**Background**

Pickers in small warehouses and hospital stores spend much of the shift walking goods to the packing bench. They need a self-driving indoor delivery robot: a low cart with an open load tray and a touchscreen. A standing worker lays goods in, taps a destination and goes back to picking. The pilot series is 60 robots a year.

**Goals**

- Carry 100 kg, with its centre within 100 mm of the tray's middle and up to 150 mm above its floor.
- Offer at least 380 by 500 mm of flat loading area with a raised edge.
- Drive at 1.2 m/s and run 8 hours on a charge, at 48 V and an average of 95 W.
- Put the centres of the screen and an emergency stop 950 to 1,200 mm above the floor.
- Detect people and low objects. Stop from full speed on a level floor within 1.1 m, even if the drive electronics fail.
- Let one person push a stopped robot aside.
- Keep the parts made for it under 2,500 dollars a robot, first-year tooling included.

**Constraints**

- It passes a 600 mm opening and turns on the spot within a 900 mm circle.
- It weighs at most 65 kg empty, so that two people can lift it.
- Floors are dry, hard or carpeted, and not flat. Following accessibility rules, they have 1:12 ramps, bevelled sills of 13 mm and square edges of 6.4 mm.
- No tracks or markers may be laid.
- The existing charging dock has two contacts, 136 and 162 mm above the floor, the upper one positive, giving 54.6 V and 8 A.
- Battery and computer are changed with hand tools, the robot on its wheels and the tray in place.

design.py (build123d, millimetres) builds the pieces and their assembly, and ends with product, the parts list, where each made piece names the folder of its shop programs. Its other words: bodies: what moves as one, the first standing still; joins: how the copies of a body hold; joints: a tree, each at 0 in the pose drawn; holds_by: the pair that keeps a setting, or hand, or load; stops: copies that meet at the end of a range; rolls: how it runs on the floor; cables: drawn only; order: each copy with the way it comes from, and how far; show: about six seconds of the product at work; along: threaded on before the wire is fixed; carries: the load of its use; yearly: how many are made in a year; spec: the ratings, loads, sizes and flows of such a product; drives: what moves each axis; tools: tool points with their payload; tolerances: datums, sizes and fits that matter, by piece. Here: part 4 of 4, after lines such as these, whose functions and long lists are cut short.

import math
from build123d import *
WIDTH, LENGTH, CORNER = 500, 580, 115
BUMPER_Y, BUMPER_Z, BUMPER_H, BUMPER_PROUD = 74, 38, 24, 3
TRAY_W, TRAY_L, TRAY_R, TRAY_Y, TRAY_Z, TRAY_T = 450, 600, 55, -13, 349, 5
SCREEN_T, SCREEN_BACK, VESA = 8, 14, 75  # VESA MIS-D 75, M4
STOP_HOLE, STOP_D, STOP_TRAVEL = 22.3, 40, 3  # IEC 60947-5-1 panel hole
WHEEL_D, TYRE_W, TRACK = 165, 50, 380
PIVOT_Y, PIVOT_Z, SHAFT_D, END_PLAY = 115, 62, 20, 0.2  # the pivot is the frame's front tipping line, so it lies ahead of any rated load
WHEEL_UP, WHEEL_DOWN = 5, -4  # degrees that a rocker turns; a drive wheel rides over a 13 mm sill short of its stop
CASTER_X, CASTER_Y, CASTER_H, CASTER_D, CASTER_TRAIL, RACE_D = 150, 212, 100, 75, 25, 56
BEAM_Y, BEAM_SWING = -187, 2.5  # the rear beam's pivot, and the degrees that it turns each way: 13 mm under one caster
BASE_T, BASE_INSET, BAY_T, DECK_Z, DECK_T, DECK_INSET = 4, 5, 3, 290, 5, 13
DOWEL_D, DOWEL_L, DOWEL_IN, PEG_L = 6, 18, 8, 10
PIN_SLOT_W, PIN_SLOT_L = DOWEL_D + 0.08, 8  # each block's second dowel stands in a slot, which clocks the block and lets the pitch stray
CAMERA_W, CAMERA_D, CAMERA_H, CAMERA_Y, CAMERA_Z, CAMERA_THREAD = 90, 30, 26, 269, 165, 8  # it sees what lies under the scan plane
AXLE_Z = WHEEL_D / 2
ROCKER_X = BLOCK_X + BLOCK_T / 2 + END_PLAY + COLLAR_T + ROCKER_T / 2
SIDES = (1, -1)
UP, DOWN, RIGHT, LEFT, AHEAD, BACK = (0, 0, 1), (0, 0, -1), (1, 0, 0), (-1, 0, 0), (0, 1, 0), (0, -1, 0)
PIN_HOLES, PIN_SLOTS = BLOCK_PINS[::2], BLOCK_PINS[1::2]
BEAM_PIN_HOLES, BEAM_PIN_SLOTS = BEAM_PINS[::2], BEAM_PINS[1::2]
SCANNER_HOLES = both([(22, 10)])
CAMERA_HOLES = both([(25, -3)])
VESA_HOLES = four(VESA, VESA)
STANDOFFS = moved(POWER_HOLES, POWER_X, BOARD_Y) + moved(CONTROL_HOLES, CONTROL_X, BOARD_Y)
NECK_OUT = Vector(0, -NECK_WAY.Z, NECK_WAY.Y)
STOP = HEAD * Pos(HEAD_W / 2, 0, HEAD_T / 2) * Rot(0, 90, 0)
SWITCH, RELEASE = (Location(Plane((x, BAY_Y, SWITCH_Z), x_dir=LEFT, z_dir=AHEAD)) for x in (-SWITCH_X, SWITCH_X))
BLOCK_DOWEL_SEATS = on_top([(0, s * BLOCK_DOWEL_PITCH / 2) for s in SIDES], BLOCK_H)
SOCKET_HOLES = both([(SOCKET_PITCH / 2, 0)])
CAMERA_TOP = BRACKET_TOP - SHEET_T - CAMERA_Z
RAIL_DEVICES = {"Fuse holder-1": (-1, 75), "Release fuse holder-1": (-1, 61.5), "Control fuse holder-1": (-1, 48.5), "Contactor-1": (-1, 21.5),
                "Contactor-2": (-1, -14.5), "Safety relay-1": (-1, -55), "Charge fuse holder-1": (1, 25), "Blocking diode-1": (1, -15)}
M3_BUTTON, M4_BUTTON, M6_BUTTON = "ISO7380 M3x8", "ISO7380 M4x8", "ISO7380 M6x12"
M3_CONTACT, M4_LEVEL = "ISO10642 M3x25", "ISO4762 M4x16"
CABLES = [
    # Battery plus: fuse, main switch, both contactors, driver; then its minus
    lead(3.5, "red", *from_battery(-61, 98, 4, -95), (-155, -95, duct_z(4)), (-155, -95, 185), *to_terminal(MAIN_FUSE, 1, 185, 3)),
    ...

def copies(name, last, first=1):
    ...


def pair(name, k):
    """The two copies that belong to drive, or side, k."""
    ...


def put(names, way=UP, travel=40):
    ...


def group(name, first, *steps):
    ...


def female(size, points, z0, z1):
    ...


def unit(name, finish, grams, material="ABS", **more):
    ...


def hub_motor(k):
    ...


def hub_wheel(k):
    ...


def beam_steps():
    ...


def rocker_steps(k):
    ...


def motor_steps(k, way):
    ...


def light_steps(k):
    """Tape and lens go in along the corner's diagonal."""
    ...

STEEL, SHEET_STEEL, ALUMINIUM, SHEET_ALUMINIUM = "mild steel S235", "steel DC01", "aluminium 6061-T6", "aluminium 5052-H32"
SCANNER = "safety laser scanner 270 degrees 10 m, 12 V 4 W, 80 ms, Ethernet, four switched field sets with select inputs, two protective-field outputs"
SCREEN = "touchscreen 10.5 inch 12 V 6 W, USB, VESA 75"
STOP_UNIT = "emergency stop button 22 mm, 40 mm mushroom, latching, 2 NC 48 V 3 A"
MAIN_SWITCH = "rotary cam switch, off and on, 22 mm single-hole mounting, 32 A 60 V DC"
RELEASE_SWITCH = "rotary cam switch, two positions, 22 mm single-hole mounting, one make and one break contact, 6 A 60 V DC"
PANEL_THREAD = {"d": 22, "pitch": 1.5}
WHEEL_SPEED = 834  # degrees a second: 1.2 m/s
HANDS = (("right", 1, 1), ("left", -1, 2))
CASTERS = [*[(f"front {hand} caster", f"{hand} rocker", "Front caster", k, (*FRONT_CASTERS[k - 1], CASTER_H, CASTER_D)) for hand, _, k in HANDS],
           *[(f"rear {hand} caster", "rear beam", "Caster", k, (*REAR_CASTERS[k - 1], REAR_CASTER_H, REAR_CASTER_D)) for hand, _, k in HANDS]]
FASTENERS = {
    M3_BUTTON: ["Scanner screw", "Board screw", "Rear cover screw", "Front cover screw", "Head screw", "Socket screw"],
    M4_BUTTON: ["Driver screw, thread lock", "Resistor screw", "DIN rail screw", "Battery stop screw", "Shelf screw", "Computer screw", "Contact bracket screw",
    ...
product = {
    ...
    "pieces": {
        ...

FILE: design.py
        "Fuse holder": unit("rail fuse holder 10 x 38 with fuse 25 A 80 V DC", "light grey plastic", 65),
        "Release fuse holder": unit("rail fuse terminal 5 x 20 with fuse 1 A 125 V DC", "light grey plastic", 20),
        "Control fuse holder": unit("rail fuse holder 10 x 38 with fuse 6 A 80 V DC", "light grey plastic", 65),
        "Charge fuse holder": unit("rail fuse holder 10 x 38 with fuse 10 A 80 V DC", "light grey plastic", 65),
        "Blocking diode": unit("rail blocking diode module 100 V 20 A", "light grey plastic", 130),
        **{name: unit(kind, "dark grey plastic", 110, threads=[{"male": True, **PANEL_THREAD, "from": [0, 0, 1], "to": [0, 0, BAY_T + 7]}])
           for name, kind in (("Main switch", MAIN_SWITCH), ("Brake release switch", RELEASE_SWITCH))},
        "Main switch knob": unit(MAIN_SWITCH, "black plastic", 5), "Brake release knob": unit(RELEASE_SWITCH, "black plastic", 5),
        "Contactor": unit("rail contactor 40 A 60 V DC, two poles and mirror contact, coil 12 V 2 W with suppressor", "light grey plastic", 230),
        "Safety relay": unit("configurable safety relay 12 V 3 W with two encoder inputs, speed and ramp monitoring, field switching, one latching and one "
                             "self-resetting channel, outputs for torque off and two contactors, two signal contacts", "yellow plastic", 320),
        "Computer": unit("fanless computer 12 V 15 W, CAN, USB, two Ethernet", "dark grey paint", 850, ALUMINIUM),
        "Router": unit("wireless router 12 V 3 W with two SMA sockets", "dark grey plastic", 200),
        "Antenna": unit("self-adhesive antenna 2.4 and 5 GHz, 15 x 50", "black plastic", 1.5, "FR4"),
        "Inertial sensor": unit("inertial sensor 6 axes 5 V 0.2 W, serial", "#b02a20 paint", 45, ALUMINIUM),
        "Laser scanner": unit(SCANNER, "dark grey paint", 190, ALUMINIUM, threads=female(3, SCANNER_HOLES, 0, 7)),
        "Scanner window": unit(SCANNER, "black plastic", 60, "PC"),
        "Obstacle camera": unit("time-of-flight obstacle camera 70 x 55 degrees 4 m, 12 V 2.5 W, 80 ms, USB, four switched field sets with select inputs, two field outputs",
                                "black paint", 130, ALUMINIUM, threads=female(4, CAMERA_HOLES, CAMERA_TOP, CAMERA_TOP - CAMERA_THREAD)),
        "Fan": unit("fan 80 x 15, 12 V 1.2 W", "black plastic", 55, "PBT-GF30"),  # frame and impeller are drawn as one
        "Fan mesh": unit("wire finger screen for 80 mm fan, 4 mm gaps", "blackened steel", 15, SHEET_STEEL),
        "Bumper": unit("rubber safety edge 24 x 7, self-adhesive, 8k2 end resistor", "black rubber", 130, "rubber EPDM"),
        "LED tape": unit("green LED tape 10 mm 12 V 1.2 W, self-adhesive", "#40ff90 plastic", 4, "PET"),
        "USB socket": unit("flanged panel socket USB A 5 V 0.5 A", "chrome", 14, threads=female(3, SOCKET_HOLES, 0, -8)),
        "Power button": unit("flanged piezo touch button 60 V 0.2 A", "chrome", 16, threads=female(3, SOCKET_HOLES, 0, -8)),
        "Touchscreen": unit(SCREEN, "#26282a plastic", 600, threads=female(4, VESA_HOLES, -SCREEN_BACK, 10 - SCREEN_BACK)),
        "Screen glass": unit(SCREEN, "#0b0e10 plastic", 180, "glass"),
        "Lean warning": unit("self-adhesive polyester label 56 x 90, printed: do not lean on the robot, it can tip", "#f2c200 plastic", 1.4, "PET"),
        "Emergency stop switch": unit(STOP_UNIT, "chrome", 35, threads=[{"male": True, **PANEL_THREAD, "from": [0, 0, -1], "to": [0, 0, -16]}]),
        "Emergency stop button": unit(STOP_UNIT, "#d8231a plastic", 12),
        "Panel nut": unit("panel nut M22 x 1.5", "nickel", 6, "brass C360", threads=[{"male": False, **PANEL_THREAD, "from": [0, 0, 0], "to": [0, 0, 4]}]),
        **{name: {"bought": size} for size, names in FASTENERS.items() for name in names},
        **{name: {"bought": size, "finish": "zinc steel"} for size in (M3_BUTTON, M3_CONTACT, M4_BUTTON) for name in FASTENERS[size]}},
    "bodies": {
        "frame": ["Base plate-1"],
        **{f"{hand} rocker": [f"Rocker-{k}", f"Axle clamp-{k}", f"Front caster stem-{k}", *pair("Clamp screw, thread lock", k), *pair("Pivot bush", k), *hub_motor(k)]
           for hand, _, k in HANDS},
        "rear beam": ["Rear beam-1", "Beam boss-1", *copies("Boss dowel", 2), *copies("Boss screw, thread lock", 4), *pair("Pivot bush", 3), *copies("Beam stop", 2),
                      *copies("Caster plate", 2), *copies("Caster screw, thread lock", 8)],
        **{f"{hand} wheel": hub_wheel(k) for hand, _, k in HANDS},
        **{f"{name} {part}": [f"{piece} {part}-{k}"] for name, _, piece, k, _ in CASTERS for part in ("fork", "wheel")},
        "stop button": ["Emergency stop button-1"], "main switch knob": ["Main switch knob-1"], "brake release knob": ["Brake release knob-1"]},
    "joins": [
        *[[name, "Base plate-1", "press"] for name in copies("Floor nut", 10) + copies("Bracket peg", 2)],
        *[[name, f"Rocker-{k}", "press"] for _, _, k in HANDS for name in pair("Pivot bush", k)],
        *[[name, "Beam boss-1", "press"] for name in pair("Pivot bush", 3) + copies("Boss dowel", 2)],
        *[[name, f"Pivot block-{k}", "press"] for k in range(1, 5) for name in pair("Block dowel", k)],
        *[[name, "Shelf-1", "press"] for name in copies("Shelf nut", 4)],
        *[[name, "Scanner bracket-1", "press"] for name in copies("Levelling nut", 3)],
        *[[name, f"DIN rail-{k}", "snap"] for _, s, k in HANDS for name, (side, _) in RAIL_DEVICES.items() if side == s],  # their own spring clips
        *[[name, "Base plate-1", "glue"] for name in copies("Wiring duct", 2)],
        *[[name, "Head shell-1", "glue"] for name in ["Screen gasket-1", "Lean warning-1", *copies("Antenna", 2)]],  # ducts, gasket, label and antennas are self-adhesive
        # The knurled inserts are melted in with a hot tip, not pressed cold
        *[[name, "Contact insulator-1", "press"] for name in copies("Insulator insert", 2)],
        *[[f"Ledge insert-{k}", f"Skirt lug-{k}", "press"] for k in (1, 2)],
        *[[name, "Skirt ledge-1", "press"] for name in copies("Ledge insert", 10, 3)],
        *[[name, "Head shell-1", "press"] for name in copies("Head insert", 4)],
        *[[name, "Rear skirt-1", "glue"] for name in ["Waist strip-1", *copies("Skirt rest", 4), *copies("Skirt lug", 2)]],  # ABS cement
        *[[name, "Front skirt-1", "glue"] for name in ["Skirt ledge-1", "Bumper carrier-1", *copies("Skirt tab", 4, 3)]],
        ["Bumper-1", "Bumper carrier-1", "glue"],
        *[[name, "Bay plate-1", "press"] for name in copies("Fan stud", 8)],
        *[[name, "Deck-1", "press"] for name in copies("Standoff", len(STANDOFFS))],
        *[[f"Dowel-{k}", f"{name}-1", "press"] for k, name in enumerate(("Right post neck", "Right post foot", "Left post foot", "Left post neck"), 1)],
        *[[name, f"{hand.title()} band-1", "glue"] for hand, _, k in HANDS for name in [*pair("LED tape", k), *pair("Light lens", k), f"Skirt tab-{k}"]],
        *[[name, f"{hand.title()} band-1", "press"] for hand, _, k in HANDS for name in copies("Band sleeve", 4 * k, 4 * k - 3)],
        ["Tray rim-1", "Tray floor-1", "weld"],  # TIG stitches inside the rim
        ["Tray mat-1", "Tray floor-1", "rests"]],
    "joints": [
        *[{"name": f"{hand} suspension", "type": "hinge", "on": "frame", "moves": f"{hand} rocker", "at": [s * ROCKER_X, PIVOT_Y, PIVOT_Z], "axis": LEFT,
           "range": [WHEEL_DOWN, WHEEL_UP], "holds_by": "load"} for hand, s, _ in HANDS],  # the floor sets it; the buffers give a little beyond these ends
        {"name": "rear beam", "type": "hinge", "on": "frame", "moves": "rear beam", "at": [0, BEAM_Y, PIVOT_Z], "axis": BACK,
         "range": [-BEAM_SWING, BEAM_SWING], "holds_by": "load"},  # the floor sets it too
        *[{"name": f"{hand} wheel", "type": "hinge", "on": f"{hand} rocker", "moves": f"{hand} wheel", "at": [s * TRACK / 2, 0, AXLE_Z], "axis": LEFT} for hand, s, _ in HANDS],
        *[{"name": f"{name} swivel", "type": "hinge", "on": body, "moves": f"{name} fork", "at": [x, y, height - 12], "axis": UP} for name, body, _, _, (x, y, height, _) in CASTERS],
        *[{"name": f"{name} roll", "type": "hinge", "on": f"{name} fork", "moves": f"{name} wheel", "at": [x, y + CASTER_TRAIL, d / 2], "axis": LEFT}
          for name, _, _, _, (x, y, _, d) in CASTERS],
        {"name": "stop", "type": "slide", "on": "frame", "moves": "stop button", "at": list(STOP.position), "axis": LEFT, "range": [0, STOP_TRAVEL],
         "holds_by": ["Emergency stop button-1", "Emergency stop switch-1"]},  # it latches in, and a twist lets it spring out
        {"name": "main switch", "type": "hinge", "on": "frame", "moves": "main switch knob", "at": list(SWITCH.position), "axis": AHEAD, "range": [0, 90],
         "holds_by": ["Main switch knob-1", "Main switch-1"]},
        {"name": "brake release", "type": "hinge", "on": "frame", "moves": "brake release knob", "at": list(RELEASE.position), "axis": AHEAD, "range": [0, 90],
         "holds_by": ["Brake release knob-1", "Brake release switch-1"]}],
    "stops": [*[{"joint": f"{hand} suspension", "at": at, "between": [f"Rocker-{k}", f"Bump stop-{buffer}"]}
                for hand, _, k in HANDS for at, buffer in ((WHEEL_UP, k), (WHEEL_DOWN, k + 2))],
              *[{"joint": "rear beam", "at": s * BEAM_SWING, "between": [f"Beam stop-{k}", "Base plate-1"]} for _, s, k in HANDS]],
    "drives": [{"joint": f"{hand} wheel", "by": [f"Hub motor stator-{k}", f"Hub motor rotor-{k}"], "rated": 7, "peak": 20, "speed": WHEEL_SPEED, "brake": True} for hand, _, k in HANDS],
    "rolls": {"along": AHEAD, "wheels": [*[[f"{hand} wheel", f"Tyre-{k}"] for hand, _, k in HANDS], *[[f"{name} roll", f"{piece} wheel-{k}"] for name, _, piece, k, _ in CASTERS]]},
    "tools": [{"on": "Tray floor-1", "at": [0, TRAY_Y, TRAY_Z + TRAY_T], "payload_kg": 100}],  # its centre within 100 of the tray's middle
    "carries": [{"on": ["Tray floor-1"], "newtons": 1000}],
    # The dowels' holes and slots set the bores of each pair of blocks in line, so they are cut to close places in one set-up.
    "tolerances": {"Base plate": {"features": [*[{"at": [x, y, BASE_T / 2], "size": "H7", "position": 0.05} for x, y in PIN_HOLES + BEAM_PIN_HOLES],
                                               *[{"at": [x + s * PIN_SLOT_W / 2, y, BASE_T / 2], "place": 0.03} for x, y in PIN_SLOTS for s in SIDES],
                                               *[{"at": [x, y + s * PIN_SLOT_W / 2, BASE_T / 2], "place": 0.04} for x, y in BEAM_PIN_SLOTS for s in SIDES]]},
                   "Pivot block": {"features": [{"at": list((p * Pos(0, 0, -DOWEL_D)).position), "size": "H7", "position": 0.03} for p in BLOCK_DOWEL_SEATS]}},
    "cables": CABLES,
    "order": [
        # The running gear first; after it, nothing more goes in from under the base plate.
        {"put": ["Base plate-1"]}, put(copies("Floor nut", 10), DOWN), put(copies("Bracket peg", 2)),
        put(copies("Bump stop", 2), DOWN, 110), put(copies("Bump stop", 4, 3)),
        # The blocks sit on their pins, and are screwed down only when their shaft is through both.
        *beam_steps(), put(copies("Block screw, thread lock", 6, 3), UP, 70), put(copies("Shaft set screw, thread lock", 4, 3), DOWN, 60),
        *rocker_steps(1), *rocker_steps(2), put("Pivot shaft-1", RIGHT, 420),
        put(copies("Block screw, thread lock", 2), UP, 70), put(copies("Shaft set screw, thread lock", 2), DOWN, 60),
        *motor_steps(1, RIGHT), *motor_steps(2, LEFT), put([*copies("Motor grommet", 2), "Bumper grommet-1"], UP, 80),
        put("Servo driver-1", UP, 130), put(copies("Driver screw, thread lock", 4), UP, 130),
        put("Braking resistor-1", UP, 130), put(copies("Resistor screw", 2), UP, 130),
        put(copies("DIN rail", 2), UP, 130), put(copies("DIN rail screw", 4), UP, 130),
        *[put(name, UP, 130) for name in RAIL_DEVICES],
        group("battery stop", "Battery stop-1", put(copies("Pin grommet", 2), AHEAD)), put("@battery stop", UP, 130), put(copies("Battery stop screw", 2), UP, 130),
        put(copies("Wiring duct", 2), UP, 130),
        group("contact", "Contact insulator-1", put(copies("Insulator insert", 2), AHEAD), put(copies("Contact bar", 2), BACK), put(copies("Contact screw", 4), BACK),
              put(copies("Contact nut", 4), AHEAD), put(copies("Ring terminal", 2), AHEAD), put(copies("Terminal screw", 2), AHEAD),
              put("Contact bracket-1", AHEAD), put(copies("Insulator screw", 2), AHEAD)),
        put("@contact", UP, 130), put(copies("Contact bracket screw", 2), UP, 130),
        group("shelf", "Shelf-1", put(copies("Shelf nut", 4), DOWN, 70)), put("@shelf", UP, 130), put(copies("Shelf screw", 4), UP, 130),
        put("Computer-1", UP, 80), put(copies("Computer screw", 4), UP, 80),
        put(copies("Pillar stud, thread lock", 10), UP, 130), put(copies("Pillar", 6), UP, 190), put(copies("Bay post", 4), UP, 190),
        # Battery and scanner go in while the frame is still open above their screws. In service they slide out forward, the robot on its wheels.
        put("Battery-1", AHEAD, 400), put(copies("Battery screw", 2), UP, 190),
        group("scanner", "Scanner plate-1", put(["Laser scanner-1", "Scanner window-1"]), put(copies("Scanner screw", 2), DOWN)),
        group("bracket", "Scanner bracket-1", put(copies("Levelling nut", 3), DOWN, 90), put("Obstacle camera-1", DOWN, 90), put(copies("Camera screw", 2)),
              put(copies("Levelling sleeve", 3)), put("@scanner", UP, 60), put(copies("Levelling screw", 3), UP, 110)),
        put("@bracket", AHEAD, 130), put(copies("Scanner bracket screw", 4), UP, 190),
        group("bay", "Bay plate-1", put(copies("Fan stud", 8)), put(copies("Fan guard", 2), DOWN), put(copies("Fan mesh", 2), DOWN), put(copies("Fan", 2), DOWN),
              put(copies("Fan nut", 8), DOWN), put(["Main switch-1", "Main switch knob-1"], BACK), put(["Brake release switch-1", "Brake release knob-1"], BACK),
              put(copies("Panel nut", 2), AHEAD, 400)),
        put("@bay", UP, 100), put(copies("Bay post screw", 4), UP, 70),
        group("deck", "Deck-1", put(copies("Standoff", len(STANDOFFS)), DOWN), put("Slot grommet-1"), put(copies("Tray spacer", 4)), put(copies("Spacer screw, thread lock", 4), DOWN),
              put(["Right post foot-1", "Left post foot-1"], UP, 70), put(copies("Foot screw", 4), DOWN), put("Dowel-2", RIGHT), put("Dowel-3", LEFT)),
        put("@deck"), put(copies("Deck screw", 6), UP, 120),
        put(["Power board-1", "Control board-1"], UP, 120), put(copies("Board screw", len(STANDOFFS)), UP, 120),
        put(["Inertial sensor-1", "Router-1"], UP, 120), put(copies("Module screw", 6), UP, 120),
        group("right side", "Right post neck-1", put("Dowel-1", RIGHT), put("Post rail-1", RIGHT), put("Rail screw-3", RIGHT), put("Post tie-1", LEFT), put("Rail screw-2", RIGHT)),
        put("@right side", RIGHT, 340), put("Rail screw-1", RIGHT),
        group("left side", "Left post neck-1", put("Dowel-4", LEFT), put("Post rail-2", LEFT), put("Rail screw-4", LEFT)),
        put("@left side", LEFT, 220), put(copies("Rail screw", 6, 5), LEFT),
        put("Rear post cover-1", BACK, 200), put(copies("Rear cover screw", 8), BACK), put(copies("Rear cover screw", 10, 9), NECK_OUT),
        put("Front post cover-1", AHEAD, 620), put(copies("Front cover screw", 8), AHEAD), put(copies("Front cover screw", 10, 9), -NECK_OUT),
        put("Head plate-1", NECK_OUT), put(copies("Head plate screw", 4), NECK_OUT), put("Head grommet-1", NECK_OUT),
        group("head", "Head shell-1", put(copies("Head insert", 4), -NECK_OUT), put(copies("Antenna", 2), -NECK_OUT, 50),
              put("Screen gasket-1", NECK_OUT), put(["Touchscreen-1", "Screen glass-1"], NECK_OUT, 50),
              put("Screen retainer-1", -NECK_OUT), put(copies("Screen screw", 4), -NECK_OUT), put("Lean warning-1", NECK_OUT),
              put(["Emergency stop switch-1", "Emergency stop button-1"], RIGHT, 60), {"put": ["Panel nut-3"], "path": [[-45, 0, 0], list(NECK_OUT * -60)]}),
        put("@head", NECK_OUT, 60), put(copies("Head screw", 4), -NECK_OUT),
        # The skirts slide on before the band covers the deck's notches, through which the bay screws are driven.
        group("rear skirt", "Rear skirt-1", put(copies("Skirt rest", 4), UP, 160), put(copies("Skirt lug", 2)), put(copies("Ledge insert", 2)), put("Waist strip-1", UP, 60)),
        group("front skirt", "Front skirt-1", put("Skirt ledge-1"), put(copies("Ledge insert", 10, 3)), put(copies("Skirt tab", 4, 3), DOWN, 180),
              put("Bumper carrier-1", DOWN, 60), put("Bumper-1", AHEAD, 230)),
        put("@rear skirt", BACK, 300), put("@front skirt", AHEAD, 320), put(copies("Bay screw", 10), UP, 130),
        group("right band", "Right band-1", put(copies("Band sleeve", 4), DOWN), put("Skirt tab-1", DOWN, 50), *light_steps(1), *light_steps(2),
              put(["USB socket-1", "Power button-1"], LEFT, 260), put(copies("Socket screw", 4), RIGHT)),
        {"put": ["@right band"], "path": [[0, 0, 90], [270, 0, 0]]},
        group("left band", "Left band-1", put(copies("Band sleeve", 8, 5), DOWN), put("Skirt tab-2", DOWN, 50), *light_steps(3), *light_steps(4)),
        {"put": ["@left band"], "path": [[0, 0, 90], [-270, 0, 0]]},
        put(copies("Band screw", 8), UP, 70),
        group("tray", "Tray floor-1", put("Tray rim-1")),
        {"put": ["@tray"], "path": [[0, 0, 10], [0, 620, 0]]}, {"put": copies("Tray screw", 4), "path": [[0, 0, 70], [0, 620, 0]]},
        {"put": ["Tray mat-1"], "path": [[0, 0, 50], [0, 620, 0]]}],
    "show": [
        {"light": True, "seconds": 0.5},
        {"move": {f"{name} swivel": 180 for name, *_ in CASTERS}, "seconds": 0.5},
        {"move": {"roll": 700}, "seconds": 2},
        {"move": {f"{name} swivel": 0 for name, *_ in CASTERS}, "seconds": 0.5},
        {"move": {"roll": 0}, "seconds": 2},
        {"move": {"stop": STOP_TRAVEL}, "seconds": 0.4}],
    "spec": {"grams": 60000, "size": [WIDTH + 2 * BUMPER_PROUD, None, 1140], "volts": 48, "watts": 95, "run_hours": 8},
}
